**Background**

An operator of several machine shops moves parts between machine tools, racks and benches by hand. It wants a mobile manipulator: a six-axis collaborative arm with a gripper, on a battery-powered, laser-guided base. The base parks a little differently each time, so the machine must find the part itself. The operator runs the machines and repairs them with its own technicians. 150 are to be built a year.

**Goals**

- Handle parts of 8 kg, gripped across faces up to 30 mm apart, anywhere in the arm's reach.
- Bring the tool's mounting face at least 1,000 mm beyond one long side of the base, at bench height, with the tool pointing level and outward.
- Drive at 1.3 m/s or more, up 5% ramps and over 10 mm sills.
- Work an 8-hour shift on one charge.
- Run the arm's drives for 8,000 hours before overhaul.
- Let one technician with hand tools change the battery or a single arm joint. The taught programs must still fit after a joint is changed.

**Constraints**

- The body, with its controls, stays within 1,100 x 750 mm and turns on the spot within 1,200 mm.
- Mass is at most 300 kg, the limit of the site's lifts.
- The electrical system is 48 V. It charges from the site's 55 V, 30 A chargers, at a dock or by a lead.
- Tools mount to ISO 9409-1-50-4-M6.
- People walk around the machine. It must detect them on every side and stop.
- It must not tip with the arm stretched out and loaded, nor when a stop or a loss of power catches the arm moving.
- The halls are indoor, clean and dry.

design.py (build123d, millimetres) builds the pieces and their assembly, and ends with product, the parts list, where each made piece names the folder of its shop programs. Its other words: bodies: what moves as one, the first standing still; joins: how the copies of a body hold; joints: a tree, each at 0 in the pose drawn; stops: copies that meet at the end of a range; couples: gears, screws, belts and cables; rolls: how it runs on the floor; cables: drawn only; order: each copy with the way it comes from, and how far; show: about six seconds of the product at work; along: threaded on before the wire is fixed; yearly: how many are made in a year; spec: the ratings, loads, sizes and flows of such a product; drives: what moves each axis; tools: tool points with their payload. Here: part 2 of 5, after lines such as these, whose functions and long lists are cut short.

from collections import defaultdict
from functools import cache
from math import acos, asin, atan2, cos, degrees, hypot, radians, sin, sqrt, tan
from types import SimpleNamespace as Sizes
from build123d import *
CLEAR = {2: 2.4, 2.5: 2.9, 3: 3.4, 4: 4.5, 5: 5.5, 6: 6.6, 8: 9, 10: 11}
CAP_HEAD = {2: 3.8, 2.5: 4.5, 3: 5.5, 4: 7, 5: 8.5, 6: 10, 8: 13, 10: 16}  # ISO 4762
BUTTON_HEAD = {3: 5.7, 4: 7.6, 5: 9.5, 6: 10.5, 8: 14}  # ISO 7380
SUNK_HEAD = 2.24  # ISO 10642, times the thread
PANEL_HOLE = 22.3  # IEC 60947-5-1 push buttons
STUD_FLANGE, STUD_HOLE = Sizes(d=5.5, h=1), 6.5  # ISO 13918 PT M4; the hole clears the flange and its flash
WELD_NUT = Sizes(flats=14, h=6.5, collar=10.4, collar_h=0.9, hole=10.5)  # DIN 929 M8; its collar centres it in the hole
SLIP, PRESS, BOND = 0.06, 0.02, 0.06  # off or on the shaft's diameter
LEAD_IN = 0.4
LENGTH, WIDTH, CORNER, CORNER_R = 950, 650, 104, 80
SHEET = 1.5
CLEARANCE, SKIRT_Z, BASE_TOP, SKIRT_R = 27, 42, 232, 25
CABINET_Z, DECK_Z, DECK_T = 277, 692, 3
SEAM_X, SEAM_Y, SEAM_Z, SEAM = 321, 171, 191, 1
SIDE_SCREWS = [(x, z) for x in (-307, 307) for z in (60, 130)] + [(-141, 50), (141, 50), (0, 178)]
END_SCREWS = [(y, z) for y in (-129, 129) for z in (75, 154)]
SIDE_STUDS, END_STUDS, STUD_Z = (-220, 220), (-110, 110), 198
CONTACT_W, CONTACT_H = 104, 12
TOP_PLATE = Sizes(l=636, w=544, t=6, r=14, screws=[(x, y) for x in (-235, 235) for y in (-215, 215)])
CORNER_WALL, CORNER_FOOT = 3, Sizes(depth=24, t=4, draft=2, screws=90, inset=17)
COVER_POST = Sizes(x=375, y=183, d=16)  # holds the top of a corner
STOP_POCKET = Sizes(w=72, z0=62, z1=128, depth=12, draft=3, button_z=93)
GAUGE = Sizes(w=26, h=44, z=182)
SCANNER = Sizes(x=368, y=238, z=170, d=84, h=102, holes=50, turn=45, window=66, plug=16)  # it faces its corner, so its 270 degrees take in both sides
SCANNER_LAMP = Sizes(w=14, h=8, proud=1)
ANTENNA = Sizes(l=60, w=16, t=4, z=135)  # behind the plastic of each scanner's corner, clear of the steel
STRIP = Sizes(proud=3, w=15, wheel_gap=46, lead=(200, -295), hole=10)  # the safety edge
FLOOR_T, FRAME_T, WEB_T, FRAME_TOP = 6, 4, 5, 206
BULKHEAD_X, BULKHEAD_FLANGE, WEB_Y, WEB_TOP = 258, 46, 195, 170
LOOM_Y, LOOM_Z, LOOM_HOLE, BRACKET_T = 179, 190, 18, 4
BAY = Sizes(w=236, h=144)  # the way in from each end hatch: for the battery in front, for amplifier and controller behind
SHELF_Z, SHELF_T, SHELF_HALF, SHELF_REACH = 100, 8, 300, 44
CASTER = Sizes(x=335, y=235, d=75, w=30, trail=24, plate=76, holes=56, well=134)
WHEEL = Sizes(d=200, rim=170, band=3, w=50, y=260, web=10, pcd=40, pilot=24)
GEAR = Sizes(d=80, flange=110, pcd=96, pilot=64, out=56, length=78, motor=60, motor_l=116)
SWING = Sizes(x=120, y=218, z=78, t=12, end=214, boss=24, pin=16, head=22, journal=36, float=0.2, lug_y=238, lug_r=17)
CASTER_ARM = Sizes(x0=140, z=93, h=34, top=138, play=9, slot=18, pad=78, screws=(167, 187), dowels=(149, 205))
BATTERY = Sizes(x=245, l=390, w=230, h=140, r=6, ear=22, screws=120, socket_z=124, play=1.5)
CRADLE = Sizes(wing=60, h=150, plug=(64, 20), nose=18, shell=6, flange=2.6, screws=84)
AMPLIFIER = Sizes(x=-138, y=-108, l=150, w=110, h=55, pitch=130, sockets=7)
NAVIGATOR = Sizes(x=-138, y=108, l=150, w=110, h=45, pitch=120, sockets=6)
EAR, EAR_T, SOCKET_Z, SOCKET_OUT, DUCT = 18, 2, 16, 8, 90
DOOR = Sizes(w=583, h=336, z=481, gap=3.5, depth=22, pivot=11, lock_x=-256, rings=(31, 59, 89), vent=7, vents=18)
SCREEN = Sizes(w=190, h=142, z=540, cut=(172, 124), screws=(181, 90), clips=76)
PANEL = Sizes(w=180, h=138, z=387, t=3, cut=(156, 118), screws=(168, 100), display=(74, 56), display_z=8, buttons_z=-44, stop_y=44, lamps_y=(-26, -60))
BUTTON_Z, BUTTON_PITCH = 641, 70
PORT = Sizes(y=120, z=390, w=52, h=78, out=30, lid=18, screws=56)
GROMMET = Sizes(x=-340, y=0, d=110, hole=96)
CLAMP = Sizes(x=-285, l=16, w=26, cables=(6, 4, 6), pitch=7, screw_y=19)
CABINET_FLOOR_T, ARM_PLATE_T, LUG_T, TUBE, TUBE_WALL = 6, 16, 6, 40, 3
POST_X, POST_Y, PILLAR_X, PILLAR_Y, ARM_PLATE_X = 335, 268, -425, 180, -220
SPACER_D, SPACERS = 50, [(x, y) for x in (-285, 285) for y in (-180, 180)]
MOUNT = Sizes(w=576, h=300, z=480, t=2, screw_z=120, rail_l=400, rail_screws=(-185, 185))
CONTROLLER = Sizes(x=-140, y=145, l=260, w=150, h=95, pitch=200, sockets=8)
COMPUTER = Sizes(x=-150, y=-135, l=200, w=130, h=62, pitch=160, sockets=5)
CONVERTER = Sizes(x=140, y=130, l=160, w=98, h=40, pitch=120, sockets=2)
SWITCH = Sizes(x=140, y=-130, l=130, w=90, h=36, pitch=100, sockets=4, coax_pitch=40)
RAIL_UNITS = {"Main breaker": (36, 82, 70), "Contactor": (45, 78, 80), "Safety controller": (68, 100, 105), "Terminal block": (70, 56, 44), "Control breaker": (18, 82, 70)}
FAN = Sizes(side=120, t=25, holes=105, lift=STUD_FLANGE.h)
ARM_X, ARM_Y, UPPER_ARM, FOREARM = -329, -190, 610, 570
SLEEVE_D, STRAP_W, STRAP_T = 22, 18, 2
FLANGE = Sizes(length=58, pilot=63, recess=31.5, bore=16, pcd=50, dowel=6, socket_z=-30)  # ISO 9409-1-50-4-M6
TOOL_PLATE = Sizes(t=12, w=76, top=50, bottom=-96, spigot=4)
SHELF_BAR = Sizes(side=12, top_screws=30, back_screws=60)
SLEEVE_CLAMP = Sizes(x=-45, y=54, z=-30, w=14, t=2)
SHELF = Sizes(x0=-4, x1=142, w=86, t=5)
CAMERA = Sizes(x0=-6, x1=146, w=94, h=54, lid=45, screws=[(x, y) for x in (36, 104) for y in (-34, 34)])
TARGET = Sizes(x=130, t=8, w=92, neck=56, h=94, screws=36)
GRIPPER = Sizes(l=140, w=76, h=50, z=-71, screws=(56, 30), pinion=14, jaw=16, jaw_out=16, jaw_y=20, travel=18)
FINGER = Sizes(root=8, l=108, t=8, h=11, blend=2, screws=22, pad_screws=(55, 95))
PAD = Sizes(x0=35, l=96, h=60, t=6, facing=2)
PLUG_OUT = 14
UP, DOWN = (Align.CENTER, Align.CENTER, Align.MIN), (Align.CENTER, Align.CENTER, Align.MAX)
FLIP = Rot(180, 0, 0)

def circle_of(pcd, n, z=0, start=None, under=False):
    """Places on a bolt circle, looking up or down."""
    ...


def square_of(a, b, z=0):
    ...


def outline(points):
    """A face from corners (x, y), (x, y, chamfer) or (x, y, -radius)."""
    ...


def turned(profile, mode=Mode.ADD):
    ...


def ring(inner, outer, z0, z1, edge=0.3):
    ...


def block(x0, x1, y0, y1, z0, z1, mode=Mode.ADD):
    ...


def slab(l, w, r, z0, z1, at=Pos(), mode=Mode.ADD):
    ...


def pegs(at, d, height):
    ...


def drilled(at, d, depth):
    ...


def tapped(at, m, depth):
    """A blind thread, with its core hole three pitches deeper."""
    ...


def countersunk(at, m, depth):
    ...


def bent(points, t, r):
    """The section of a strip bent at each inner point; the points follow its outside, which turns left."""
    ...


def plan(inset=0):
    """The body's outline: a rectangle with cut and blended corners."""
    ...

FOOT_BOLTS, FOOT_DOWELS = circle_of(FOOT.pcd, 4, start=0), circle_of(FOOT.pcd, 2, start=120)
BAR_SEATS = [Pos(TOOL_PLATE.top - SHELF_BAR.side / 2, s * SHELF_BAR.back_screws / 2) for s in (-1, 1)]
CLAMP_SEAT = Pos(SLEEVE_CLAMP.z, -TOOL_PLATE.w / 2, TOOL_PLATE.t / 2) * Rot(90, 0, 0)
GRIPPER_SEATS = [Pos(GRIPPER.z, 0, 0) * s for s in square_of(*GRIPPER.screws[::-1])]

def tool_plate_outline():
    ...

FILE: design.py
@cache
def make_tool_plate():
    t = TOOL_PLATE.t
    with BuildPart() as part:
        extrude(tool_plate_outline(), t)
        turned([(0, 0), (0, -TOOL_PLATE.spigot), ((FLANGE.recess - SLIP) / 2, -TOOL_PLATE.spigot, LEAD_IN), ((FLANGE.recess - SLIP) / 2, 0)])
        drilled(circle_of(FLANGE.pcd, 4, t), CLEAR[6], t)
        drilled(circle_of(FLANGE.pcd, 4, t), 11, 6)
        drilled([Pos(FLANGE.pcd / 2, 0, t)], FLANGE.dowel, t)
        drilled([Pos(0, 0, t) * s for s in GRIPPER_SEATS + BAR_SEATS], CLEAR[4], t)
        tapped([CLAMP_SEAT], 4, 9)
    return part.part


BAR_X = TOOL_PLATE.t + SHELF_BAR.side / 2
SHELF_SCREWS = [Pos(x, s * pitch / 2, SHELF.t) for x, pitch in ((BAR_X, SHELF_BAR.top_screws), (TARGET.x, TARGET.screws)) for s in (-1, 1)]
BAR_THREADS = [Rot(0, 0, turn) * Pos(SHELF_BAR.side / 2, 0, (TOOL_PLATE.w + s * pitch) / 2) * Rot(0, 90, 0) for turn, pitch in ((90, SHELF_BAR.top_screws), (180, SHELF_BAR.back_screws)) for s in (-1, 1)]


@cache
def make_shelf_bar():
    """Lets the shelf go on with its camera, by two screws from behind the tool plate."""
    with BuildPart() as part:
        Box(SHELF_BAR.side, SHELF_BAR.side, TOOL_PLATE.w, align=UP)
        drilled(BAR_THREADS, 4, SHELF_BAR.side)
    return part.part


@cache
def make_sleeve_clamp():
    """Takes the sleeve's pull off the plugs of camera and gripper; in the tool's axes."""
    c, edge = SLEEVE_CLAMP, TOOL_PLATE.w / 2
    eye = Pos(c.x - c.w / 2, c.y, c.z) * Rot(0, 90, 0)
    with BuildPart() as part:
        block(c.x - c.w / 2, TOOL_PLATE.t, edge, edge + c.t, c.z - c.w / 2, c.z + c.w / 2)
        block(c.x - c.w / 2, c.x + c.w / 2, edge, c.y, c.z - c.w / 2, c.z + c.w / 2)
        pegs([eye], SLEEVE_D - 1 + 2 * c.t, c.w)
        drilled([eye * FLIP], SLEEVE_D - 1, c.w)
        drilled([Pos(TOOL_PLATE.t / 2, edge, c.z) * Rot(90, 0, 0)], CLEAR[4], c.t)
    return part.part


@cache
def make_camera_shelf():
    with BuildPart() as part:
        slab(SHELF.x1 - SHELF.x0, SHELF.w, 4, 0, SHELF.t, Pos((SHELF.x0 + SHELF.x1) / 2, 0))
        countersunk(SHELF_SCREWS, 4, SHELF.t)
        drilled([Pos(x, y, SHELF.t) for x, y in CAMERA.screws], CLEAR[4], SHELF.t)
    return part.part


TARGET_SEATS = [Pos(0, s * TARGET.screws / 2, TARGET.t / 2) * Rot(0, 90, 0) for s in (-1, 1)]


@cache
def make_target_plate():
    """Hangs under the camera's nose and shields the gripper's top; x points up."""
    side = [(0, TARGET.neck / 2), (-20, TARGET.neck / 2, -10), (-40, TARGET.w / 2, -20), (14 - TARGET.h, TARGET.w / 2, -10), (-TARGET.h, TARGET.w / 2 - 14, -10)]
    with BuildPart() as part:
        extrude(outline(side + [(x, -y, *r) for x, y, *r in side[::-1]]), TARGET.t)
        tapped(TARGET_SEATS, 4, 9)
    return part.part


CAMERA_PLUGS = [Pos(CAMERA.x0, y, CAMERA.h / 2) * Rot(0, -90, 0) for y in (-12, 22)]
CAMERA_SEATS = [Pos(x, y, 0) * FLIP for x, y in CAMERA.screws]


@cache
def make_camera():
    with BuildPart() as part:
        block(CAMERA.x0, CAMERA.x1, -CAMERA.w / 2, CAMERA.w / 2, 0, CAMERA.h)
        fillet(part.edges(), 4)
        for inset, mode in ((0, Mode.SUBTRACT), (1, Mode.ADD)):  # the lid's seam
            block(CAMERA.x0 + inset, CAMERA.x1 - inset, inset - CAMERA.w / 2, CAMERA.w / 2 - inset, CAMERA.lid - 1, CAMERA.lid, mode)
        drilled([Pos(CAMERA.x1, y, CAMERA.h / 2) * Rot(0, 90, 0) for y in (-28, 0, 28)], 20, 3)  # two lenses and the projector
        pegs(CAMERA_PLUGS, 15, PLUG_OUT)  # M12 plugs
        drilled(CAMERA_SEATS, 4, 7)
    return part.part


# The gripper's own axes: z along the tool, y along the jaws' travel
RACK_Z = GRIPPER.l - 18
GRIPPER_PLUG = Pos(0, -GRIPPER.w / 2, 100) * Rot(90, 0, 0)


@cache
def make_gripper_case():
    g = GRIPPER
    way = g.jaw + g.travel
    with BuildPart() as part:
        slab(g.h, g.w, 4, 0, g.l)
        slab(108, g.h - 6, 5, 0, 9, Pos(0, g.w / 2, 76) * Rot(-90, 0, 0) * Rot(0, 0, 90))  # the drive's cover
        pegs([GRIPPER_PLUG], 16, PLUG_OUT)  # cable outlet
        block(-15, 15, -way, way, RACK_Z, g.l - 4, Mode.SUBTRACT)
        block(-8.05, 8.05, -way, way, RACK_Z, g.l, Mode.SUBTRACT)
        drilled([Pos(0, 0, RACK_Z)], 32, 90)
        drilled([s * FLIP for s in square_of(*g.screws[::-1])], 4, 9)
    return part.part


@cache
def make_gripper_motor():
    with BuildPart() as part:
        ring(6.05, 32, RACK_Z - 90, RACK_Z, edge=0.5)
    return part.part


@cache
def make_gripper_pinion():
    with BuildPart() as part:
        pegs([Pos(0, 0, RACK_Z - 80)], 6, 81)
        pegs([Pos(0, 0, RACK_Z + 0.2)], GRIPPER.pinion, 8)
    return part.part


JAW_SEATS = [Pos(s * FINGER.screws / 2, 0, GRIPPER.l + GRIPPER.jaw_out) for s in (-1, 1)]


@cache
def make_gripper_jaw():
    g, half = GRIPPER, GRIPPER.jaw / 2
    with BuildPart() as part:
        block(-15, 15, -half, half, g.l + 0.05, g.l + g.jaw_out)
        block(-8, 8, -half, half, g.l - 5, g.l + 1)
        block(-14.95, 14.95, -half, half, RACK_Z + 9, g.l - 4.05)
        block(g.pinion / 2 + 0.05, 14.95, -half, half, RACK_Z + 8, RACK_Z + 9)
        block(g.pinion / 2 + 0.05, 14.95, -g.travel - half - 6, half, RACK_Z + 0.2, RACK_Z + 8.5)  # rack
        drilled(JAW_SEATS, 4, 9)
    return part.part


FINGER_PAD_SEATS = [Pos(0, GRIPPER.jaw / 2, z) * Rot(-90, 0, 0) for z in FINGER.pad_screws]


def finger_outline(blend=FINGER.blend):
    """Seen from the side: x across, y along the tool."""
    side = [(15, 0), (15, FINGER.root), (FINGER.h / 2, FINGER.root, -blend), (FINGER.h / 2, FINGER.l, -3)]
    return outline(side + [(-x, y, *r) for x, y, *r in side[::-1]])


@cache
def make_finger():
    half = GRIPPER.jaw / 2
    with BuildPart() as part:
        extrude(Plane.XZ * finger_outline(), half, both=True)
        block(-16, 16, -half, half - FINGER.t, PAD.x0 - 5, FINGER.l, Mode.SUBTRACT)
        drilled([Pos(s * FINGER.screws / 2, 0, FINGER.root) for s in (-1, 1)], CLEAR[4], FINGER.root)
        drilled(FINGER_PAD_SEATS, CLEAR[4], FINGER.t)
    return part.part


@cache
def make_pad_facing():  # 2 x 140 N on rubber hold 8 kg twice over at a friction of 0.6
    with BuildPart() as part:
        slab(PAD.h, PAD.l, 4, PAD.t, PAD.t + PAD.facing, Pos(0, PAD.x0 + PAD.l / 2))
    return part.part


@cache
def make_finger_pad():
    with BuildPart() as part:
        slab(PAD.h, PAD.l, 4, 0, PAD.t, Pos(0, PAD.x0 + PAD.l / 2))
        drilled([Pos(0, y, PAD.t) for y in FINGER.pad_screws], 4, PAD.t)
    return part.part


# ================================================================ base
# Flat pieces lie in their own xy plane; upright ones are stood up by ALONG (facing -y) or ACROSS (facing +x), with y as the height
ALONG, ACROSS = Location(Plane.XZ), Location(Plane.YZ)
TURNS = (Rot(), Rot(0, 0, 180))
CASTER_PLACES = [Pos(x * CASTER.x, y * CASTER.y) for x in (1, -1) for y in (1, -1)]
FLOOR_Z, FLANGE_Z = SKIRT_Z - FLOOR_T, BASE_TOP - TOP_PLATE.t
AXLE_Z = WHEEL.d / 2
CORNER_FACE = Pos(LENGTH / 2 - CORNER / 2, CORNER / 2 - WIDTH / 2) * Rot(0, 0, -45) * ACROSS  # z out of the corner's flat, y up
POCKET_AT = CORNER_FACE * Pos(0, (STOP_POCKET.z0 + STOP_POCKET.z1) / 2)
CORNER_FEET = [Pos((CORNER_FACE * Pos(s * CORNER_FOOT.screws / 2, SKIRT_Z, -CORNER_FOOT.inset)).position) * FLIP for s in (-1, 1)]
CORNER_SCREWS = [(at.position.X, -at.position.Y) for at in CORNER_FEET]
LOOM_WAYS = [ACROSS * Pos(s * LOOM_Y, LOOM_Z, BULKHEAD_X + WEB_T) for s in (-1, 1)]
BATTERY_SCREWS = [Pos(BATTERY.x + (BATTERY.l + BATTERY.ear) / 2, s * BATTERY.screws / 2) for s in (-1, 1)]
CORNER_TOP = Pos(COVER_POST.x, -COVER_POST.y, BASE_TOP)
ANTENNA_AT = Pos(LENGTH / 2 - CORNER / 2, WIDTH / 2 - CORNER / 2) * Rot(0, 0, SCANNER.turn) * ACROSS * Pos(0, ANTENNA.z, -CORNER_WALL) * FLIP  # z inward
CONTACT_SCREWS = [Pos(28 - LENGTH / 2, y, 0) for y in (-40, 40)]


def ear_screws(u, z=0):
    return [Pos(u.x, u.y, z) * s for s in square_of(u.pitch, u.w + EAR)]


def flat(face, t):
    extrude(face, t, dir=(0, 0, 1))


def window(l, h, x, y, t, r=10):
    slab(l, h, r, 0, t, Pos(x, y), Mode.SUBTRACT)


def holes_at(points, d, t):
    drilled([Pos(x, y, t) for x, y in points], d, t)


@cache
def make_chassis_floor():
    t = FLOOR_T
    with BuildPart() as part:
        flat(plan(SHEET), t)
        drilled([c * Pos(0, 0, t) for c in CASTER_PLACES], CASTER.well, t)
        for side in (-1, 1):
            window(WHEEL.d + 10, 120, 0, side * (WHEEL.y - WHEEL.w / 2 - 6 + 60), t)
            window(GEAR.flange, 60, 0, side * (WEB_Y + WEB_T + 32), t, 5)
        drilled([turn * Pos(*STRIP.lead, t) for turn in TURNS], STRIP.hole, t)
        drilled([Pos(0, 0, t) * s for s in BATTERY_SCREWS], 6, t)
        drilled(ear_screws(AMPLIFIER, t) + ear_screws(NAVIGATOR, t), 5, t)
        drilled([Pos(0, 0, t) * s for s in CONTACT_SCREWS], CLEAR[5], t)
        holes_at([(a * x, b * y) for x, y in CORNER_SCREWS for a in (-1, 1) for b in (-1, 1)], CLEAR[4], t)
    return part.part


@cache
def make_side_frame():
    with BuildPart() as part:
        flat(outline([(-SEAM_X, SKIRT_Z), (SEAM_X, SKIRT_Z), (SEAM_X, FRAME_TOP, -3), (-SEAM_X, FRAME_TOP, -3)]), FRAME_T)
        window(460, 102, 0, 115, FRAME_T)
        holes_at(SIDE_SCREWS, 4, FRAME_T)
        holes_at([(x, STUD_Z) for x in SIDE_STUDS], STUD_HOLE, FRAME_T)
    return part.part


def notched(half, top, r, width=CONTACT_W, height=CONTACT_H):
    w, h = width / 2, SKIRT_Z + height
    return outline([(-half, SKIRT_Z), (-w, SKIRT_Z), (-w, h, -5), (w, h, -5), (w, SKIRT_Z), (half, SKIRT_Z), (half, top, -r), (-half, top, -r)])


@cache
def make_end_frame():
    with BuildPart() as part:
        flat(notched(SEAM_Y - SEAM / 2, FRAME_TOP, 3, BAY.w, BAY.h), FRAME_T)
        holes_at(END_SCREWS, 4, FRAME_T)
        holes_at([(y, STUD_Z) for y in END_STUDS], STUD_HOLE, FRAME_T)
    return part.part


@cache
def make_side_hatch():
    x, top = SEAM_X - SEAM / 2, SEAM_Z - SEAM / 2
    with BuildPart() as part:
        flat(outline([(-x, SKIRT_Z, -2), (x, SKIRT_Z, -2), (x, top, -12), (-x, top, -12)]), SHEET)
        holes_at(SIDE_SCREWS, CLEAR[4], SHEET)
    return part.part


def end_hatch(face):
    with BuildPart() as part:
        flat(face, SHEET)
        holes_at(END_SCREWS, CLEAR[4], SHEET)
    return part.part


@cache
def make_dock_hatch():
    return end_hatch(notched(SEAM_Y - SEAM / 2, SEAM_Z - SEAM / 2, 4))


@cache
def make_front_hatch():
    y, top = SEAM_Y - SEAM / 2, SEAM_Z - SEAM / 2
    return end_hatch(outline([(-y, SKIRT_Z), (y, SKIRT_Z), (y, top, -4), (-y, top, -4)]))


def skirt_rail(outer, inner, half):
    """The skirt's rolled top edge between two corners."""
    with BuildPart() as part:
        extrude(Plane.XZ * bent([(outer, SEAM_Z + SEAM / 2), (outer, BASE_TOP), (inner, BASE_TOP)], SHEET, SKIRT_R - SHEET), half - SEAM / 2, both=True)
    return part.part


@cache
def make_side_rail():
    return skirt_rail(WIDTH / 2, TOP_PLATE.w / 2 + 3, SEAM_X)


@cache
def make_end_rail():
    return skirt_rail(LENGTH / 2, SEAM_X, SEAM_Y)


def skirt(inset, z0):
    with BuildPart() as form:
        flat(Pos(0, 0, z0) * plan(inset), BASE_TOP - inset - z0)
        fillet(form.edges().group_by(Axis.Z)[-1], SKIRT_R - inset)
    return form.part


def stop_pocket(wall=0):
    p = STOP_POCKET
    with BuildPart() as form:
        with BuildSketch():
            RectangleRounded(p.w + 2 * wall, p.z1 - p.z0 + 2 * wall, 6 + wall)
        extrude(amount=-p.depth - wall, taper=p.draft)
    return POCKET_AT * form.part


def corner_outside(z0=SKIRT_Z, pocket=False):
    with BuildPart() as form:
        add(skirt(0, z0))
        block(SEAM_X + SEAM / 2, LENGTH, -SEAM_Y - SEAM / 2, -WIDTH, 0, CABINET_Z, Mode.INTERSECT)
        if pocket:
            add(stop_pocket(), mode=Mode.SUBTRACT)
    return form.part


@cache
def make_plain_corner():
    f, wall = CORNER_FOOT, CORNER_WALL
    with BuildPart() as room:
        add(skirt(wall, SKIRT_Z - 1))
        with Locations(CORNER_FACE * Pos(0, SKIRT_Z + f.t, -f.inset) * Rot(-f.draft, 0, 0) * Pos(0, 0, f.inset - f.depth)):  # foot with two brass inserts
            Box(LENGTH, 2 * f.t, f.depth, align=(Align.CENTER, Align.MAX, Align.MIN), mode=Mode.SUBTRACT)
    with BuildPart() as part:
        add(corner_outside())
        add(room.part, mode=Mode.SUBTRACT)
        drilled(CORNER_FEET, 5, f.t + 1)
        drilled([CORNER_TOP], CLEAR[4], wall)
    return part.part


@cache
def make_scanner_corner():
    with BuildPart() as part:
        add(make_plain_corner())
        with BuildSketch(Plane.XY.offset(FRAME_TOP)):
            SlotCenterPoint((SEAM_X - SCANNER.d, -SCANNER.y), (SCANNER.x, -SCANNER.y), SCANNER.d + 4)
        extrude(amount=BASE_TOP, mode=Mode.SUBTRACT)
    return mirror(part.part, Plane.XZ)


@cache
def make_button_corner():
    with BuildPart() as part:
        add(make_plain_corner())
        add(stop_pocket(CORNER_WALL))
        add(corner_outside(pocket=True), mode=Mode.INTERSECT)
        drilled([CORNER_FACE * Pos(0, STOP_POCKET.button_z)], PANEL_HOLE, 20)
        slab(GAUGE.w - 4, GAUGE.h - 4, 1, -10, 1, CORNER_FACE * Pos(0, GAUGE.z), Mode.SUBTRACT)
    return part.part


@cache
def make_edge_strip():
    with BuildPart() as part:
        flat(plan(-STRIP.proud), FLOOR_Z - CLEARANCE)
        extrude(plan(STRIP.w - STRIP.proud), FLOOR_Z - CLEARANCE, dir=(0, 0, 1), mode=Mode.SUBTRACT)
        block(STRIP.wheel_gap, LENGTH, -WIDTH, WIDTH, 0, FLOOR_Z, Mode.INTERSECT)
    return part.part


@cache
def make_top_plate():
    p = TOP_PLATE
    with BuildPart() as part:
        slab(p.l, p.w, p.r, 0, p.t)
        holes_at(p.screws, CLEAR[8], p.t)
        holes_at(SPACERS, CLEAR[10], p.t)
        holes_at([(0, 0)], DUCT, p.t)
    return part.part


BRACKET_SCREWS = [(SCANNER.y + s * 24, 135) for s in (-1, 1)]
SCANNER_AT = Pos(SCANNER.x, SCANNER.y, SCANNER.z) * Rot(0, 0, SCANNER.turn)
CASTER_ARM_Y = SWING.y + SWING.t


@cache
def make_bulkhead():
    x, half, shoulder = BULKHEAD_X + WEB_T, WIDTH / 2 - SHEET - FRAME_T, TOP_PLATE.w / 2 - 2
    with BuildPart() as part:
        extrude(Plane.XZ * bent([(x, SKIRT_Z), (x, FLANGE_Z), (x - BULKHEAD_FLANGE, FLANGE_Z)], WEB_T, WEB_T + 1), shoulder, both=True)
        block(BULKHEAD_X, x, -half, half, SKIRT_Z, SEAM_Z)
        slab(BAY.w, 2 * BAY.h, 5, BULKHEAD_X, x, ACROSS * Pos(0, SKIRT_Z), Mode.SUBTRACT)
        drilled(LOOM_WAYS, LOOM_HOLE, WEB_T)
        for side in (-1, 1):  # the ends of these slots stop the rockers
            slab(CASTER_ARM.slot, CASTER_ARM.h + 2 * CASTER_ARM.play, 2.5, BULKHEAD_X, x, ACROSS * Pos(side * CASTER_ARM_Y, CASTER_ARM.z), Mode.SUBTRACT)
        drilled([Pos(a, b, FLANGE_Z) for a, b in TOP_PLATE.screws if a > 0], WELD_NUT.hole, WEB_T)
        drilled([ACROSS * Pos(y, z, x) for y, z in BRACKET_SCREWS], 5, WEB_T)
    return part.part


@cache
def make_web():
    x, gap, sill = BULKHEAD_X, GEAR.d / 2 + 6, SKIRT_Z + 8
    with BuildPart() as part:
        flat(outline([(-x, SKIRT_Z), (x, SKIRT_Z), (x, WEB_TOP, 6), (gap, WEB_TOP, -8), (gap, sill, -15), (-gap, sill, -15), (-gap, WEB_TOP, -8), (-x, WEB_TOP, 6)]), WEB_T)
        holes_at([(SWING.x, SWING.z)], WELD_NUT.hole, WEB_T)
    return part.part


@cache
def make_pivot_lug():
    s = SWING
    with BuildPart() as part:
        flat(outline([(6 - s.lug_r, SKIRT_Z), (45, SKIRT_Z), (s.lug_r, s.z + s.lug_r, -12), (-s.lug_r, s.z + s.lug_r, -12), (-s.lug_r, s.z - s.lug_r, -20)]), WEB_T)
        holes_at([(0, s.z)], s.head, WEB_T)
    return part.part


@cache
def make_front_tie():
    """Ties the end frame to the bulkhead and carries a cover post; its inner edge leads the battery in."""
    x0, x1, guide, outer = BULKHEAD_X + WEB_T, LENGTH / 2 - SHEET - FRAME_T, BATTERY.w / 2 + BATTERY.play, CASTER.y - CASTER_ARM.pad / 2 - 3
    with BuildPart() as part:
        flat(outline([(x0, guide), (x1 - 50, guide), (x1, guide + 6), (x1, outer, 30), (x0, outer)]), SHELF_T)
    return part.part


CRADLE_BACK = ACROSS * Pos(0, SKIRT_Z + BATTERY.socket_z, BATTERY.x - BATTERY.l / 2 - FRAME_T)  # z toward the battery
CRADLE_SCREWS = [Pos(s * CRADLE.screws / 2, 0) * FLIP for s in (-1, 1)]


@cache
def make_battery_cradle():
    """Stops the battery where its screws meet their holes, centres its inner end and carries its plug."""
    x, y = CRADLE_BACK.position.X, BATTERY.w / 2 + BATTERY.play + FRAME_T
    with BuildPart() as part:
        flat(Pos(0, 0, SKIRT_Z) * bent([(x + CRADLE.wing, y), (x, y), (x, -y), (x + CRADLE.wing, -y)], FRAME_T, FRAME_T + 1), CRADLE.h)
        slab(CRADLE.plug[0] + 2, CRADLE.plug[1] + 2, 3, 0, FRAME_T, CRADLE_BACK, Mode.SUBTRACT)
        drilled([CRADLE_BACK * s for s in CRADLE_SCREWS], 4, FRAME_T)
    return part.part


@cache
def make_battery_plug():
    c = CRADLE
    with BuildPart() as part:
        slab(*c.plug, 4, -c.shell, FRAME_T + c.nose)
        chamfer(part.edges().group_by(Axis.Z)[-1], 3)
        slab(c.screws + 14, c.plug[1] + 8, 3, -c.flange, 0)
        drilled([s * FLIP for s in CRADLE_SCREWS], CLEAR[4], c.flange)
    return part.part


def caster_screws(z):
    return [Rot(0, 0, 45) * s for s in square_of(CASTER.holes, CASTER.holes, z)]


@cache
def make_caster_shelf():
    x0, x1, cut = BULKHEAD_X + WEB_T, LENGTH / 2 - SHEET - FRAME_T, CASTER.x + CASTER.y + round(SHELF_REACH * sqrt(2))
    with BuildPart() as part:
        flat(outline([(x0, BAY.w / 2 + 4), (x1, BAY.w / 2 + 4), (x1, cut - x1), (cut - SHELF_HALF, SHELF_HALF, -5), (x0, SHELF_HALF)]), SHELF_T)
        drilled([CASTER_PLACES[0] * s for s in caster_screws(SHELF_T)], 8, SHELF_T)
    return part.part


COVER_POST_L = BASE_TOP - CORNER_WALL - SHELF_Z - SHELF_T


@cache
def make_cover_post():
    with BuildPart() as part:
        pegs([Pos()], COVER_POST.d, COVER_POST_L)
        tapped([Pos(0, 0, COVER_POST_L)], 4, 10)
    return part.part


@cache
def make_scanner_bracket():
    x, half = BULKHEAD_X + WEB_T, 34
    with BuildPart() as part:
        extrude(Plane.XZ * bent([(SCANNER.x + half, SCANNER.z), (x, SCANNER.z), (x, 122)], BRACKET_T, BRACKET_T + 1), half, both=True)
        drilled([ACROSS * Pos(y - SCANNER.y, z, x + BRACKET_T) for y, z in BRACKET_SCREWS], CLEAR[5], BRACKET_T)
        drilled([Pos(0, -SCANNER.y) * SCANNER_AT * s for s in circle_of(SCANNER.holes, 4)], CLEAR[5], BRACKET_T)
    return part.part


@cache
def make_scanner():
    r = SCANNER.d / 2
    with BuildPart() as part:
        turned([(0, 0), (r, 0, 2), (r, SCANNER.window, 2), (r - 8, SCANNER.window), (r - 3, SCANNER.h - 8), (r - 3, SCANNER.h, -4), (0, SCANNER.h)])
        block(-r - SCANNER.plug, -r + 8, -20, 20, 6, 34)  # plug housing
        drilled(circle_of(SCANNER.holes, 4, under=True), 5, 10)
    return part.part


@cache
def make_scanner_lamp():
    lamp, top = SCANNER_LAMP, SCANNER.window - 2
    with BuildPart() as part:
        ring(SCANNER.d, SCANNER.d + 2 * lamp.proud, top - lamp.h, top, edge=0)
        slab(lamp.w, lamp.h, 2, 0, SCANNER.d, ACROSS * Pos(0, top - lamp.h / 2), Mode.INTERSECT)
    return part.part


@cache
def make_antenna():
    with BuildPart() as part:
        slab(ANTENNA.l, ANTENNA.w, 3, 0, ANTENNA.t)
    return part.part


# ---------------------------------------------------------------- running gear
@cache
def make_caster_plate():
    with BuildPart() as part:
        slab(CASTER.plate, CASTER.plate, 6, SHELF_Z - 4, SHELF_Z, Rot(0, 0, 45))
        turned([(0, SHELF_Z - 4), (24, SHELF_Z - 4), (24, SHELF_Z - 8), (8, SHELF_Z - 8), (8, SHELF_Z - 18), (12, SHELF_Z - 18), (12, SHELF_Z - 20), (0, SHELF_Z - 20)])
        drilled(caster_screws(SHELF_Z), CLEAR[8], 4)
    return part.part


@cache
def make_caster_fork():
    c, top = CASTER, SHELF_Z - 8.05
    with BuildPart() as part:
        ring(16.06, 52, top - 9.9, top, edge=0.5)
        leg = outline([(12, top - 2), (-20, top - 2), (-c.trail - 14, c.d / 2 - 14, -10), (-c.trail + 10, c.d / 2 - 14, -10)])
        for side in (-1, 1):
            extrude(Plane.XZ.offset(side * (c.w / 2 + 2.1)) * leg, 2, both=True)
        pegs([Pos(-c.trail, -c.w / 2 - 5, c.d / 2) * Rot(-90, 0, 0)], 12, c.w + 10)
    return part.part


@cache
def make_caster_wheel():
    c = CASTER
    with BuildPart() as part:
        turned([(6.03, -c.w / 2), (12, -c.w / 2), (15, -6), (26, -6), (28, 1 - c.w / 2), (c.d / 2, 1 - c.w / 2, -4), (c.d / 2, c.w / 2 - 1, -4), (28, c.w / 2 - 1), (26, 6), (15, 6), (12, c.w / 2), (6.03, c.w / 2)])
    return part.part


def lap_holes(xs):
    """Where the swing arm and the caster arm overlap."""
    return [Pos(x, CASTER_ARM.z, SWING.t) for x in xs]


DRIVE_SEATS = [Pos(0, AXLE_Z) * s for s in circle_of(GEAR.pcd, 4, SWING.t)]
LAP_LOW, LAP_HIGH = CASTER_ARM.z - CASTER_ARM.h / 2, CASTER_ARM.z + CASTER_ARM.h / 2


@cache
def make_swing_arm():
    """The rocker's rear half: wheel drive, pivot, and the lap for the caster arm."""
    s, r = SWING, GEAR.flange / 2 - 6
    with BuildPart() as part:
        flat(outline([(-r, AXLE_Z - r, -20), (s.x + 20, AXLE_Z - r, -40), (s.end, LAP_LOW, -5), (s.end, LAP_HIGH, -5), (s.x + 20, LAP_HIGH, -40), (r, AXLE_Z + r, -30), (-r, AXLE_Z + r, -20)]), s.t)
        holes_at([(0, AXLE_Z)], GEAR.pilot + 0.4, s.t)
        holes_at([(s.x, s.z)], s.boss, s.t)
        drilled(DRIVE_SEATS, 6, s.t)
        drilled(lap_holes(CASTER_ARM.screws + CASTER_ARM.dowels), 8, s.t)
    return part.part


@cache
def make_caster_arm():
    """The rocker's front half: its tongue passes the bulkhead, and its nose is welded onto the caster's pad."""
    a, neck = CASTER_ARM, BULKHEAD_X + WEB_T + 9
    x0, x1, seat = CASTER.x - a.pad / 2, CASTER.x + a.pad / 2 - 8, SHELF_Z + SHELF_T
    with BuildPart() as part:
        flat(outline([(a.x0, LAP_LOW, -5), (x0 - 8, LAP_LOW, -8), (x0, SHELF_Z), (x0, seat), (x1, seat), (x1, seat + 12, -5), (x0 + 10, a.top, -20), (neck + 8, a.top, -10), (neck, LAP_HIGH, -6), (a.x0, LAP_HIGH, -5)]), SWING.t)
        drilled(lap_holes(a.screws), CLEAR[8], SWING.t)
        drilled(lap_holes(a.dowels), 8, SWING.t)
    return part.part


PAD_SEATS = square_of(CASTER.holes, CASTER.holes, SHELF_T)


@cache
def make_caster_pad():
    with BuildPart() as part:
        slab(CASTER_ARM.pad, CASTER_ARM.pad, 6, 0, SHELF_T)
        drilled(PAD_SEATS, 8, SHELF_T)
    return part.part


PIVOT_HALF = (SWING.journal - SWING.float) / 2


def pivot_boss_profile():
    s = SWING
    return [(s.pin / 2, -PIVOT_HALF, LEAD_IN), (s.boss / 2 - 0.5, -PIVOT_HALF, LEAD_IN), (s.boss / 2 - 0.5, -s.t / 2 - 1), ((s.boss + 3 * PRESS) / 2, -s.t / 2), ((s.boss + 3 * PRESS) / 2, s.t / 2), (s.boss / 2 + 3, s.t / 2),
            (s.boss / 2 + 3, PIVOT_HALF, LEAD_IN), (s.pin / 2, PIVOT_HALF, LEAD_IN)]


PIN_L = SWING.lug_y - WEB_Y + 1


def pivot_pin_profile():
    """A screw through it clamps it to the web, and its shoulder sets the boss's end float. The lug only carries its head, so the welder's tolerance doesn't count."""
    s, bore = SWING, CLEAR[8] / 2
    r, head = (s.pin - 0.1) / 2, (s.head - SLIP) / 2
    return [(bore, 0), (r, 0, 0.6), (r, s.journal), (head, s.journal, 0.6), (head, PIN_L, 0.5), (bore, PIN_L)]


def hub_profile():
    w, r = WHEEL, WHEEL.rim / 2
    return [(w.pilot / 2, -w.w / 2, LEAD_IN), (r + 2, -w.w / 2, 0.5), (r + 2, 2 - w.w / 2), (r - 0.12, 2 - w.w / 2), (r - 0.12, w.w / 2, 1), (r - 7, w.w / 2, 0.5), (r - 7, w.web - w.w / 2, -3), (w.pilot / 2, w.web - w.w / 2, LEAD_IN)]


def revolved(profile):
    with BuildPart() as part:
        turned(profile)
    return part.part


@cache
def make_wheel_hub():
    with BuildPart() as part:
        turned(hub_profile())
        drilled(circle_of(WHEEL.pcd, 6, WHEEL.web - WHEEL.w / 2), CLEAR[6], WHEEL.web)
    return part.part


@cache
def make_tyre():
    w = WHEEL
    return revolved([(w.rim / 2 + w.band, 2 - w.w / 2), (w.d / 2, 2 - w.w / 2, -6), (w.d / 2, w.w / 2, -6), (w.rim / 2 + w.band, w.w / 2)])


@cache
def make_tyre_band():
    w = WHEEL
    return revolved([(w.rim / 2, 2 - w.w / 2, 1), (w.rim / 2 + w.band, 2 - w.w / 2), (w.rim / 2 + w.band, w.w / 2), (w.rim / 2, w.w / 2)])


GEAR_OUT = WHEEL.y - WHEEL.w / 2 - (SWING.y - SWING.t / 2)
MOTOR_PLUGS = (-GEAR.length - 30, 16 - GEAR.length - GEAR.motor_l)  # power with brake, and encoder


@cache
def make_wheel_drive():
    """Servo motor with brake and encoder on a planetary gear; z = 0 on the flange's face."""
    g = GEAR
    with BuildPart() as part:
        turned([(0, -g.length), (g.d / 2, -g.length, 2), (g.d / 2, -8), (g.flange / 2, -8), (g.flange / 2, 0), (g.pilot / 2, 0), (g.pilot / 2, SWING.t, 0.5), (g.out / 2 + 0.03, SWING.t), (g.out / 2 + 0.03, -24), (0, -24)])
        slab(g.motor, g.motor, 8, -g.length - g.motor_l, -g.length)
        for z in MOTOR_PLUGS:
            block(-12, 12, g.motor / 2, g.motor / 2 + PLUG_OUT, z - 10, z + 10)
        drilled(circle_of(g.pcd, 4), CLEAR[6], 8)
    return part.part


@cache
def make_wheel_drive_output():
    with BuildPart() as part:
        turned([(0, -23.9), (GEAR.out / 2, -23.9), (GEAR.out / 2, GEAR_OUT, 0.5), ((WHEEL.pilot - SLIP) / 2, GEAR_OUT), ((WHEEL.pilot - SLIP) / 2, GEAR_OUT + 5, 0.5), (0, GEAR_OUT + 5)])
        drilled(circle_of(WHEEL.pcd, 6, GEAR_OUT), 6, 14)
    return part.part


def sockets_of(u):
    """They face the middle of the robot."""
    side = -1 if u.y > 0 else 1
    return [Pos((k - (u.sockets - 1) / 2) * (u.pitch - 20) / u.sockets, side * u.w / 2, SOCKET_Z) * Rot(-90 * side, 0, 0) for k in range(u.sockets)]


def eared(u, m, fins=0):
    """A bought box with two mounting ears, a row of sockets and, on some, cooling fins."""
    with BuildPart() as part:
        slab(u.l, u.w, 3, 0, u.h)
        slab(u.pitch + 20, u.w + 2 * EAR, 3, 0, EAR_T)
        for k in range(fins):
            y = (k - (fins - 1) / 2) * u.w / (fins + 1)
            block(-u.l / 2, u.l / 2, y - 3, y + 3, u.h - 12, u.h, Mode.SUBTRACT)
        for socket in sockets_of(u):
            slab(14, 12, 1, 0, SOCKET_OUT, socket)
        drilled(square_of(u.pitch, u.w + EAR, EAR_T), CLEAR[m], EAR_T)
    return part.part


@cache
def make_battery():
    u = BATTERY
    with BuildPart() as part:
        slab(u.l, u.w, u.r, 0, u.h)
        block(u.l / 2, u.l / 2 + u.ear, -u.screws / 2 - 15, u.screws / 2 + 15, 0, EAR_T)
        block(u.l / 2, u.l / 2 + u.ear, -45, 45, 70, 80)  # handle
        block(u.l / 2, u.l / 2 + u.ear - 6, -39, 39, 70, 80, Mode.SUBTRACT)
        drilled([Pos(-u.x, 0, EAR_T) * s for s in BATTERY_SCREWS], CLEAR[6], EAR_T)
        slab(CRADLE.plug[0] + 0.4, CRADLE.plug[1] + 0.4, 4, 0, CRADLE.nose + 1, ACROSS * Pos(0, u.socket_z, -u.l / 2), Mode.SUBTRACT)  # socket for power, charge, CAN, gauge and on-off
    return part.part


@cache
def make_charge_contacts():
    with BuildPart() as part:
        block(-LENGTH / 2, 44 - LENGTH / 2, 1 - CONTACT_W / 2, CONTACT_W / 2 - 1, 0, CONTACT_H - 0.5)
        fillet(part.edges().filter_by(Axis.X).group_by(Axis.Z)[-1], 4.5)
        for side in (-1, 1):
            block(-LENGTH / 2, 2 - LENGTH / 2, side * 6, side * 42, 2, CONTACT_H - 3, Mode.SUBTRACT)
        drilled([s * FLIP for s in CONTACT_SCREWS], 5, 8)
    return part.part


# ================================================================ cabinet
FRAME_Z, SPACER_H = CABINET_Z + CABINET_FLOOR_T, CABINET_Z - BASE_TOP
SHELL_H = DECK_Z - DECK_T - FRAME_Z
END_FACE = Pos(-LENGTH / 2, 0) * Rot(0, 0, 180) * ACROSS  # z out of the arm's end, y up, x toward -y
SCREEN_SCREWS = [Pos(0, SCREEN.z) * s for s in square_of(*SCREEN.screws)]
PANEL_SCREWS = square_of(*PANEL.screws)
PORT_SCREWS = [Pos(0, s * PORT.screws / 2) for s in (-1, 1)]
BUTTONS = [Pos(k * BUTTON_PITCH, BUTTON_Z) for k in range(-2, 3)]
OPENING = Sizes(w=DOOR.w + 2 * DOOR.gap, h=DOOR.h + 2 * DOOR.gap)


@cache
def make_cabinet_shell():
    """Stands between the floor and the deck, so its girth needs to fit nothing; both seams are ground flush."""
    with BuildPart() as part:
        flat(Pos(0, 0, FRAME_Z) * plan(), SHELL_H)
        extrude(Pos(0, 0, FRAME_Z) * plan(SHEET), SHELL_H, dir=(0, 0, 1), mode=Mode.SUBTRACT)
        block(LENGTH / 2 - 5, LENGTH / 2 + 1, -0.1, 0.1, CABINET_Z, DECK_Z, Mode.SUBTRACT)  # welded seam
        slab(OPENING.w, OPENING.h, 3, -WIDTH, WIDTH, ALONG * Pos(0, DOOR.z), Mode.SUBTRACT)
        slab(*SCREEN.cut, 2, -5, 1, END_FACE * Pos(0, SCREEN.z), Mode.SUBTRACT)
        slab(*PANEL.cut, 6, -5, 1, END_FACE * Pos(0, PANEL.z), Mode.SUBTRACT)
        drilled([END_FACE * b for b in BUTTONS], PANEL_HOLE, 5)
        drilled([END_FACE * Pos(-PORT.y, PORT.z)], 30, 5)
        drilled([END_FACE * s for s in SCREEN_SCREWS + [Pos(-PORT.y, PORT.z) * s for s in PORT_SCREWS]], CLEAR[3], 5)
        drilled([END_FACE * Pos(0, PANEL.z) * s for s in PANEL_SCREWS], STUD_HOLE, 5)
    return part.part


ARM_AT = Pos(ARM_X, ARM_Y)


@cache
def make_deck():
    with BuildPart() as part:
        flat(plan(), DECK_T)
        top = ARM_AT * Pos(0, 0, DECK_T)
        drilled([top], 80, DECK_T)
        drilled([top * s for s in FOOT_BOLTS + FOOT_DOWELS], CLEAR[8], DECK_T)
        holes_at([(GROMMET.x, GROMMET.y)], GROMMET.hole, DECK_T)
    return part.part


@cache
def make_arm_plate():
    t, x0, half = ARM_PLATE_T, PILLAR_X - TUBE / 2 - 6, POST_Y + TUBE / 2 + 6
    side = [(x0, PILLAR_Y + TUBE / 2 + 10, -10), (-POST_X - TUBE / 2 - 10, half, -10), (ARM_PLATE_X, half, -5)]
    with BuildPart() as part:
        flat(outline(side + [(x, -y, *r) for x, y, *r in side[::-1]]), t)
        top = ARM_AT * Pos(0, 0, t)
        drilled([top], 80, t)
        drilled([top * s for s in FOOT_BOLTS], 8, t)
        drilled([top * s for s in FOOT_DOWELS], 8, t)
        holes_at([(GROMMET.x, GROMMET.y)], GROMMET.hole + 4, t)
        holes_at([(ARM_X, -ARM_Y - 20)], 110, t)
    return part.part


CABINET_UNITS = (CONTROLLER, COMPUTER, CONVERTER, SWITCH)

def clamp_at(z):
    return Pos(CLAMP.x, GROMMET.y + GROMMET_SLOT.position.Y, z)


def cabinet_screws(z):
    return [s for u in CABINET_UNITS for s in ear_screws(u, z)] + [clamp_at(z) * Pos(0, CLAMP.screw_y)]


TOOL_LEADS = [((k - 1) * CLAMP.pitch, d) for k, d in enumerate(CLAMP.cables)]  # side by side: gripper, the camera's supply, its data


@cache
def make_cable_clamp():  # grips the tool's leads before their loop
    c = CLAMP
    with BuildPart() as part:
        slab(c.l, c.w, 2, 0, SOCKET_Z + max(c.cables) - 0.5)
        slab(c.l, 2 * c.screw_y, 2, 0, EAR_T, Pos(0, c.screw_y - c.w / 2))
        for y, d in TOOL_LEADS:
            drilled([Pos(c.l / 2, y, SOCKET_Z) * Rot(0, 90, 0)], d, c.l)
        drilled([Pos(0, c.screw_y, EAR_T)], CLEAR[5], EAR_T)
    return part.part


@cache
def make_cabinet_floor():
    t = CABINET_FLOOR_T
    with BuildPart() as part:
        flat(plan(), t)
        holes_at(SPACERS, CLEAR[10], t)
        holes_at([(0, 0)], DUCT, t)
        drilled(cabinet_screws(t), 5, t)
    return part.part


POST_L = SHELL_H
PILLAR_L = POST_L - ARM_PLATE_T
DECK_RAIL_L, CROSS_RAIL_L = POST_X - TUBE / 2 - ARM_PLATE_X, 2 * POST_Y - TUBE


def box_tube(length):
    with BuildPart() as part:
        slab(TUBE, TUBE, 2 * TUBE_WALL, 0, length)
        slab(TUBE - 2 * TUBE_WALL, TUBE - 2 * TUBE_WALL, TUBE_WALL, 0, length, mode=Mode.SUBTRACT)
    return part.part


def spacer_profile():
    return [(0, 0), (SPACER_D / 2, 0, 0.5), (SPACER_D / 2, SPACER_H, 0.5), (0, SPACER_H)]


@cache
def make_cabinet_spacer():
    with BuildPart() as part:
        turned(spacer_profile())
        tapped([FLIP, Pos(0, 0, SPACER_H)], 10, 16)
    return part.part


def door_vents():
    return [Pos()] + [s for r in DOOR.rings for s in circle_of(2 * r, DOOR.vents, start=90)]


PIVOT_X, LOCK_HOLE, HINGE_BORE = DOOR.w / 2 - DOOR.pivot, 19, 8


@cache
def make_door():
    """A pan with four folded edges; z = 0 on its face, the hinge edge at +x."""
    w, h, d, relief = DOOR.w / 2, DOOR.h / 2, DOOR.depth, 2 * SHEET + 0.5
    with BuildPart() as part:
        extrude(Plane.XZ * bent([(w, -d), (w, 0), (-w, 0), (-w, -d)], SHEET, SHEET), h - relief, both=True)
        extrude(Plane.YZ * bent([(h, -d), (h, 0), (-h, 0), (-h, -d)], SHEET, SHEET), w - relief, both=True)
        drilled(door_vents(), DOOR.vent, SHEET)
        with BuildSketch() as hole:  # cam lock, 19 with flats of 16
            Circle(LOCK_HOLE / 2 + 0.1)
            Rectangle(16.2, LOCK_HOLE + 1, mode=Mode.INTERSECT)
        extrude(Pos(DOOR.lock_x, 0) * hole.sketch, -SHEET, mode=Mode.SUBTRACT)
        drilled([Pos(PIVOT_X, s * h, -DOOR.pivot) * Rot(-90 * s, 0, 0) for s in (-1, 1)], HINGE_BORE, SHEET)
    return part.part


@cache
def make_hinge_lug():
    with BuildPart() as part:
        slab(40, 2 * (DOOR.pivot - SHEET), 2, 0, LUG_T)
        holes_at([(0, 0)], 5, LUG_T)
    return part.part


HINGE_BUSH_L = DOOR.gap + SHEET + 0.6


def hinge_bush_profile():
    r = HINGE_BORE / 2 - 0.1
    return [(2.6, 0), (6.5, 0), (6.5, DOOR.gap - 0.3), (r, DOOR.gap - 0.3), (r, HINGE_BUSH_L), (2.6, HINGE_BUSH_L)]


STRIKE_T, STRIKE_L, FOAM_T, FOAM_SQUEEZE = 2, 120, 3, 1
STRIKE_Z = FOAM_SQUEEZE - FOAM_T - DOOR.depth - STRIKE_T
CAM_Z = STRIKE_Z - 0.05


@cache
def make_door_cushion():  # takes up the tolerance of door and strike, and keeps the cam under load
    with BuildPart() as part:
        block(1.5 - OPENING.w / 2, 13.5 - OPENING.w / 2, -STRIKE_L / 2, STRIKE_L / 2, STRIKE_Z + STRIKE_T, STRIKE_Z + STRIKE_T + FOAM_T)
    return part.part


@cache
def make_strike():
    """The door shuts on its cushion and the lock's cam turns behind it; in the door's axes."""
    x, z = -OPENING.w / 2 - STRIKE_T - 1, STRIKE_Z
    with BuildPart() as part:
        extrude(Plane.XZ * bent([(x, -SHEET), (x, z), (x + 20, z)], STRIKE_T, STRIKE_T), STRIKE_L / 2, both=True)
    return part.part


@cache
def make_lock_body():
    with BuildPart() as part:
        pegs([Pos(0, 0, CAM_Z + 0.05)], LOCK_HOLE, -CAM_Z - 0.05)
        block(-8, 8, -10, 10, CAM_Z, 0, Mode.INTERSECT)
        turned([(0, 0), (13, 0), (13, 1.5), (10, 4.5), (0, 4.5)])
        drilled([Pos(0, 0, 5)], 12.06, 40)
        drilled([Pos(0, 0, 5)], 15.2, 3)
    return part.part


@cache
def make_lock_cam():
    with BuildPart() as part:
        turned([(0, CAM_Z), (6, CAM_Z), (6, 2.05), (7.5, 2.05), (7.5, 4.5), (0, 4.5)])
        slab(46, 16, 7, CAM_Z - 3, CAM_Z, Pos(-13, 0))
        block(-0.8, 0.8, -4.5, 4.5, -6, 5, Mode.SUBTRACT)  # keyway
    return part.part


def panel_nut(bore, flats, t=3):
    with BuildPart() as part:
        with BuildSketch():
            RegularPolygon(flats / 2, 8, major_radius=False)
            Circle(bore / 2, mode=Mode.SUBTRACT)
        extrude(amount=t)
    return part.part


@cache
def make_fan():
    f = FAN
    with BuildPart() as part:
        slab(f.side, f.side, 6, 0, f.t)
        drilled([Pos(0, 0, f.t)], f.side - 4, f.t)
        pegs([Pos()], 44, f.t - 2)
        with Locations(*circle_of(f.side / 2 + 16, 4)):
            Box(f.side / 2 - 16, 4, 2, align=UP)
        with Locations(*[b * Rot(35, 0, 0) for b in circle_of(76, 7, f.t / 2 + 1)]):
            Box(36, 26, 1.5)
        drilled(square_of(f.holes, f.holes, f.t), CLEAR[4], f.t)
    return part.part


def weld_stud(length):  # ISO 13918 PT
    r, h = STUD_FLANGE.d / 2, STUD_FLANGE.h
    return revolved([(0, 0), (r, 0), (r, -h), (2, -h), (2, -length, 0.4), (0, -length)])


def open_grommet(hole, t):
    r = hole / 2
    return revolved([(r - 2.5, 2, -1), (r + 3, 2, 1), (r + 3, 0), (r * 1.02, 0), (r * 1.02, -t), (r * 1.02 + 0.6, -t), (r - 0.5, -t - 2.5), (r - 2.5, -t - 2.5, -1)])


MOUNT_SCREWS = square_of(2 * POST_Y, 2 * MOUNT.screw_z)


@cache
def make_mounting_plate():
    with BuildPart() as part:
        slab(MOUNT.w, MOUNT.h, 5, 0, MOUNT.t)
        drilled([Pos(0, 0, MOUNT.t) * s for s in MOUNT_SCREWS], STUD_HOLE, MOUNT.t)
        holes_at([(x, 0) for x in MOUNT.rail_screws], CLEAR[4], MOUNT.t)
    return part.part


@cache
def make_din_rail():  # EN 60715 TS35 x 7.5
    half = [(13.5, 0), (13.5, 6.5), (17.5, 6.5), (17.5, 7.5), (12.5, 7.5), (12.5, 1)]
    with BuildPart() as part:
        extrude(Plane.YZ * outline(half + [(-y, z) for y, z in half[::-1]]), MOUNT.rail_l / 2, both=True)
        holes_at([(x, 0) for x in MOUNT.rail_screws], CLEAR[4], 1)
    return part.part


def rail_unit(w, h, d):
    """Two sprung barbs catch behind the rail's lips."""
    with BuildPart() as part:
        block(-w / 2, w / 2, -h / 2, h / 2, 3, d * 0.7)
        block(-w / 2, w / 2, -22.5, 22.5, 8, d)
        block(-w, w, -17.5, 17.5, 0, 7.5, Mode.SUBTRACT)
        for side in (-1, 1):
            extrude(Plane.YZ * outline([(side * 17.5, 6.5), (side * 16.9, 6.5), (side * 17.5, 3)]), w / 2, both=True)
            for y in (16.5, 19):
                block(-w, w, side * y, side * (y + 1), 7.5 if y < 17.5 else 0, 22, Mode.SUBTRACT)
    return part.part


# ---------------------------------------------------------------- controls: z out of the panel
@cache
def make_screen():
    s = SCREEN
    with BuildPart() as part:
        slab(s.w, s.h, 3, 0, 6)
        slab(s.cut[0] - 1, s.cut[1] - 1, 3, -32, 0)
        slab(s.w - 18, s.h - 14, 1, 3, 6, mode=Mode.SUBTRACT)
        for at in square_of(s.w, s.clips):  # the bezel's clips
            slab(7, 14, 2, 0, 4, at)
        drilled([a * FLIP for a in square_of(*s.screws)], 3, 5)
    return part.part


@cache
def make_touchscreen_gasket():
    with BuildPart() as part:
        slab(SCREEN.w - 18, SCREEN.h - 14, 1, 3, 4)
        slab(SCREEN.w - 30, SCREEN.h - 26, 1, 3, 4, mode=Mode.SUBTRACT)
    return part.part


def glass(w, h, z0, z1):
    with BuildPart() as part:
        slab(w, h, 1, z0, z1)
    return part.part


PANEL_BUTTONS = [Pos(-y, PANEL.buttons_z + 4) for y in (PANEL.stop_y, *PANEL.lamps_y)]
DISPLAY_AT = Pos(0, PANEL.display_z)


@cache
def make_control_panel():
    p = PANEL
    with BuildPart() as part:
        slab(p.w, p.h, 14, 0, p.t)
        slab(p.display[0] - 4, p.display[1] - 4, 1, 0, p.t, DISPLAY_AT, Mode.SUBTRACT)
        drilled([Pos(0, 0, p.t) * b for b in PANEL_BUTTONS], PANEL_HOLE, p.t)
    return part.part


def snap_in(w, h, panel, depth):
    """A panel meter with a bezel and two sprung barbs."""
    with BuildPart() as part:
        slab(w, h, 2, 0, 2)
        slab(w - 4.4, h - 4.4, 1, -depth, 0)
        for side in (-1, 1):
            y = h / 2 - 2.2
            extrude(Plane.YZ * outline([(side * y, -panel - 0.05), (side * (y + 0.7), -panel - 0.05), (side * y, -panel - 5)]), 4, both=True)
            block(-5, 5, side * (y - 1.2), side * (y - 2.7), -depth, -0.5, Mode.SUBTRACT)
    return part.part


def button(head):
    """A 22 mm panel control: threaded neck, contacts behind."""
    return revolved([(0, -24), (10, -24), (10, -14), (11, -14), (11, 0), *head])


@cache
def make_push_button():
    return button([(14, 0), (14, 3, 1), (10, 3), (10, 4.5, -1), (0, 4.5)])


@cache
def make_stop_button():
    return button([(14, 0), (14, 6, 1), (9, 6), (9, 11), (19, 11), (19, 22, -7), (0, 22)])


@cache
def make_stop_collar():
    return revolved([(14, 0), (20.5, 0), (20.5, 5, 1.5), (14, 5)])


def make_corner_stop_collar():
    return revolved([(14, 0), (24, 0), (24, 12, 1), (21, 12), (21, 3), (14, 3)])


@cache
def make_key_switch():
    with BuildPart() as part:
        add(button([(15, 0), (15, 14, 2), (0, 14)]))
        block(-1, 1, -4, 4, -4, 14, Mode.SUBTRACT)
    return part.part


@cache
def make_key():
    with BuildPart() as part:
        block(-0.95, 0.95, -3.95, 3.95, -4, 18)
        slab(20, 22, 6, -2.5, 2.5, Pos(0, 0, 27) * Rot(0, 90, 0))
    return part.part


@cache
def make_charge_port():
    with BuildPart() as part:
        slab(PORT.w, PORT.h, 8, 0, PORT.out)
        fillet(part.edges().group_by(Axis.Z)[-1], 4)
        slab(PORT.w, PORT.h, 8, PORT.lid - 1, PORT.lid, mode=Mode.SUBTRACT)  # the lid's seam and hinge
        slab(PORT.w - 2, PORT.h - 2, 7, PORT.lid - 1, PORT.lid)
        pegs([Pos(-15, PORT.h / 2, PORT.lid) * Rot(0, 90, 0)], 8, 30)
        pegs([FLIP], 29, 18)
        drilled([s * FLIP for s in PORT_SCREWS], 3, 8)
    return part.part


GROMMET_SLOT = Pos(-14, -14)


@cache
def make_grommet():
    r = GROMMET.hole / 2
    with BuildPart() as part:
        turned([(0, 4), (GROMMET.d / 2, 4, -3), (GROMMET.d / 2, 0), (r + 0.02, 0), (r + 0.02, -12, 1), (r - 2, -12), (r - 2, 2), (0, 2)])
        drilled([GROMMET_SLOT * Pos(0, 0, 4)], 34, 2)
    return part.part


@cache
def make_tool_socket():
    return revolved([(0, -12), (4, -12), (4, 0), (5.5, 0), (5.5, 3), (4, 3), (4, 8), (0, 8)])


# ================================================================ screws and pins
def hex_socket(flats, top, depth):
    with BuildSketch() as face:
        RegularPolygon(flats / 2, 6, major_radius=False)
    extrude(Pos(0, 0, top) * face.sketch, -depth, mode=Mode.SUBTRACT)


def cap_screw(m, length):  # ISO 4762
    with BuildPart() as part:
        turned([(0, -length), (m / 2, -length, m / 10), (m / 2, 0), (CAP_HEAD[m] / 2, 0), (CAP_HEAD[m] / 2, m, m / 12), (0, m)])
        hex_socket(0.8 * m, m, 0.55 * m)
    return part.part


def button_screw(m, length):  # ISO 7380
    r, high = BUTTON_HEAD[m] / 2, 0.55 * m
    with BuildPart() as part:
        turned([(0, -length), (m / 2, -length, m / 10), (m / 2, 0), (r, 0), (r, 0.4 * high), (0.4 * m, high), (0, high)])
        hex_socket(0.62 * m, high, 0.35 * m)
    return part.part


def sunk_screw(m, length):  # ISO 10642
    r = SUNK_HEAD * m / 2
    with BuildPart() as part:
        turned([(0, -length), (m / 2, -length, m / 10), (m / 2, m / 2 - r), (r, 0), (0, 0)])
        hex_socket(0.62 * m, 0, 0.4 * m)
    return part.part


def nut(m, flats, high):  # ISO 4032
    with BuildPart() as part:
        with BuildSketch():
            RegularPolygon(flats / 2, 6, major_radius=False)
            Circle(m / 2, mode=Mode.SUBTRACT)
        extrude(amount=high)
    return part.part


def dowel(d, length):  # ISO 2338
    return revolved([(0, 0), (d / 2, 0, d / 10), (d / 2, length, d / 10), (0, length)])


# ================================================================ the pieces that share a form
def make_pivot_boss():
    return revolved(pivot_boss_profile())


def make_pivot_pin():
    return revolved(pivot_pin_profile())


def make_wheel_amplifier():
    return eared(AMPLIFIER, 5, fins=7)


def make_navigation_controller():
    return eared(NAVIGATOR, 5)


def make_duct_grommet():
    return open_grommet(DUCT, TOP_PLATE.t)


def make_loom_grommet():
    return open_grommet(LOOM_HOLE, WEB_T)


def make_floor_grommet():
    return open_grommet(STRIP.hole, FLOOR_T)


def make_laser_scanner():
    return make_scanner()


def make_battery_gauge():
    return snap_in(GAUGE.w, GAUGE.h, CORNER_WALL, 18)


def make_insert_m4():
    return revolved([(2, 0), (2.5, 0), (2.5, -4), (2, -4)])


def make_pillar():
    return box_tube(PILLAR_L)


def make_post():
    return box_tube(POST_L)


def make_deck_rail():
    return box_tube(DECK_RAIL_L)


def make_cross_rail():
    return box_tube(CROSS_RAIL_L)


def make_hinge_bush():
    return revolved(hinge_bush_profile())


def make_main_breaker():
    return rail_unit(*RAIL_UNITS["Main breaker"])


def make_control_breaker():
    return rail_unit(*RAIL_UNITS["Control breaker"])


def make_contactor():
    return rail_unit(*RAIL_UNITS["Contactor"])


def make_safety_controller():
    return rail_unit(*RAIL_UNITS["Safety controller"])


def make_terminal_block():
    return rail_unit(*RAIL_UNITS["Terminal block"])


def make_arm_controller():
    return eared(CONTROLLER, 5, fins=11)


def make_computer():
    return eared(COMPUTER, 5, fins=9)


def make_converter():
    return eared(CONVERTER, 5)


COAX_SOCKETS = [Pos(-SWITCH.l / 2, s * SWITCH.coax_pitch / 2, SOCKET_Z) * Rot(0, -90, 0) for s in (1, -1)]
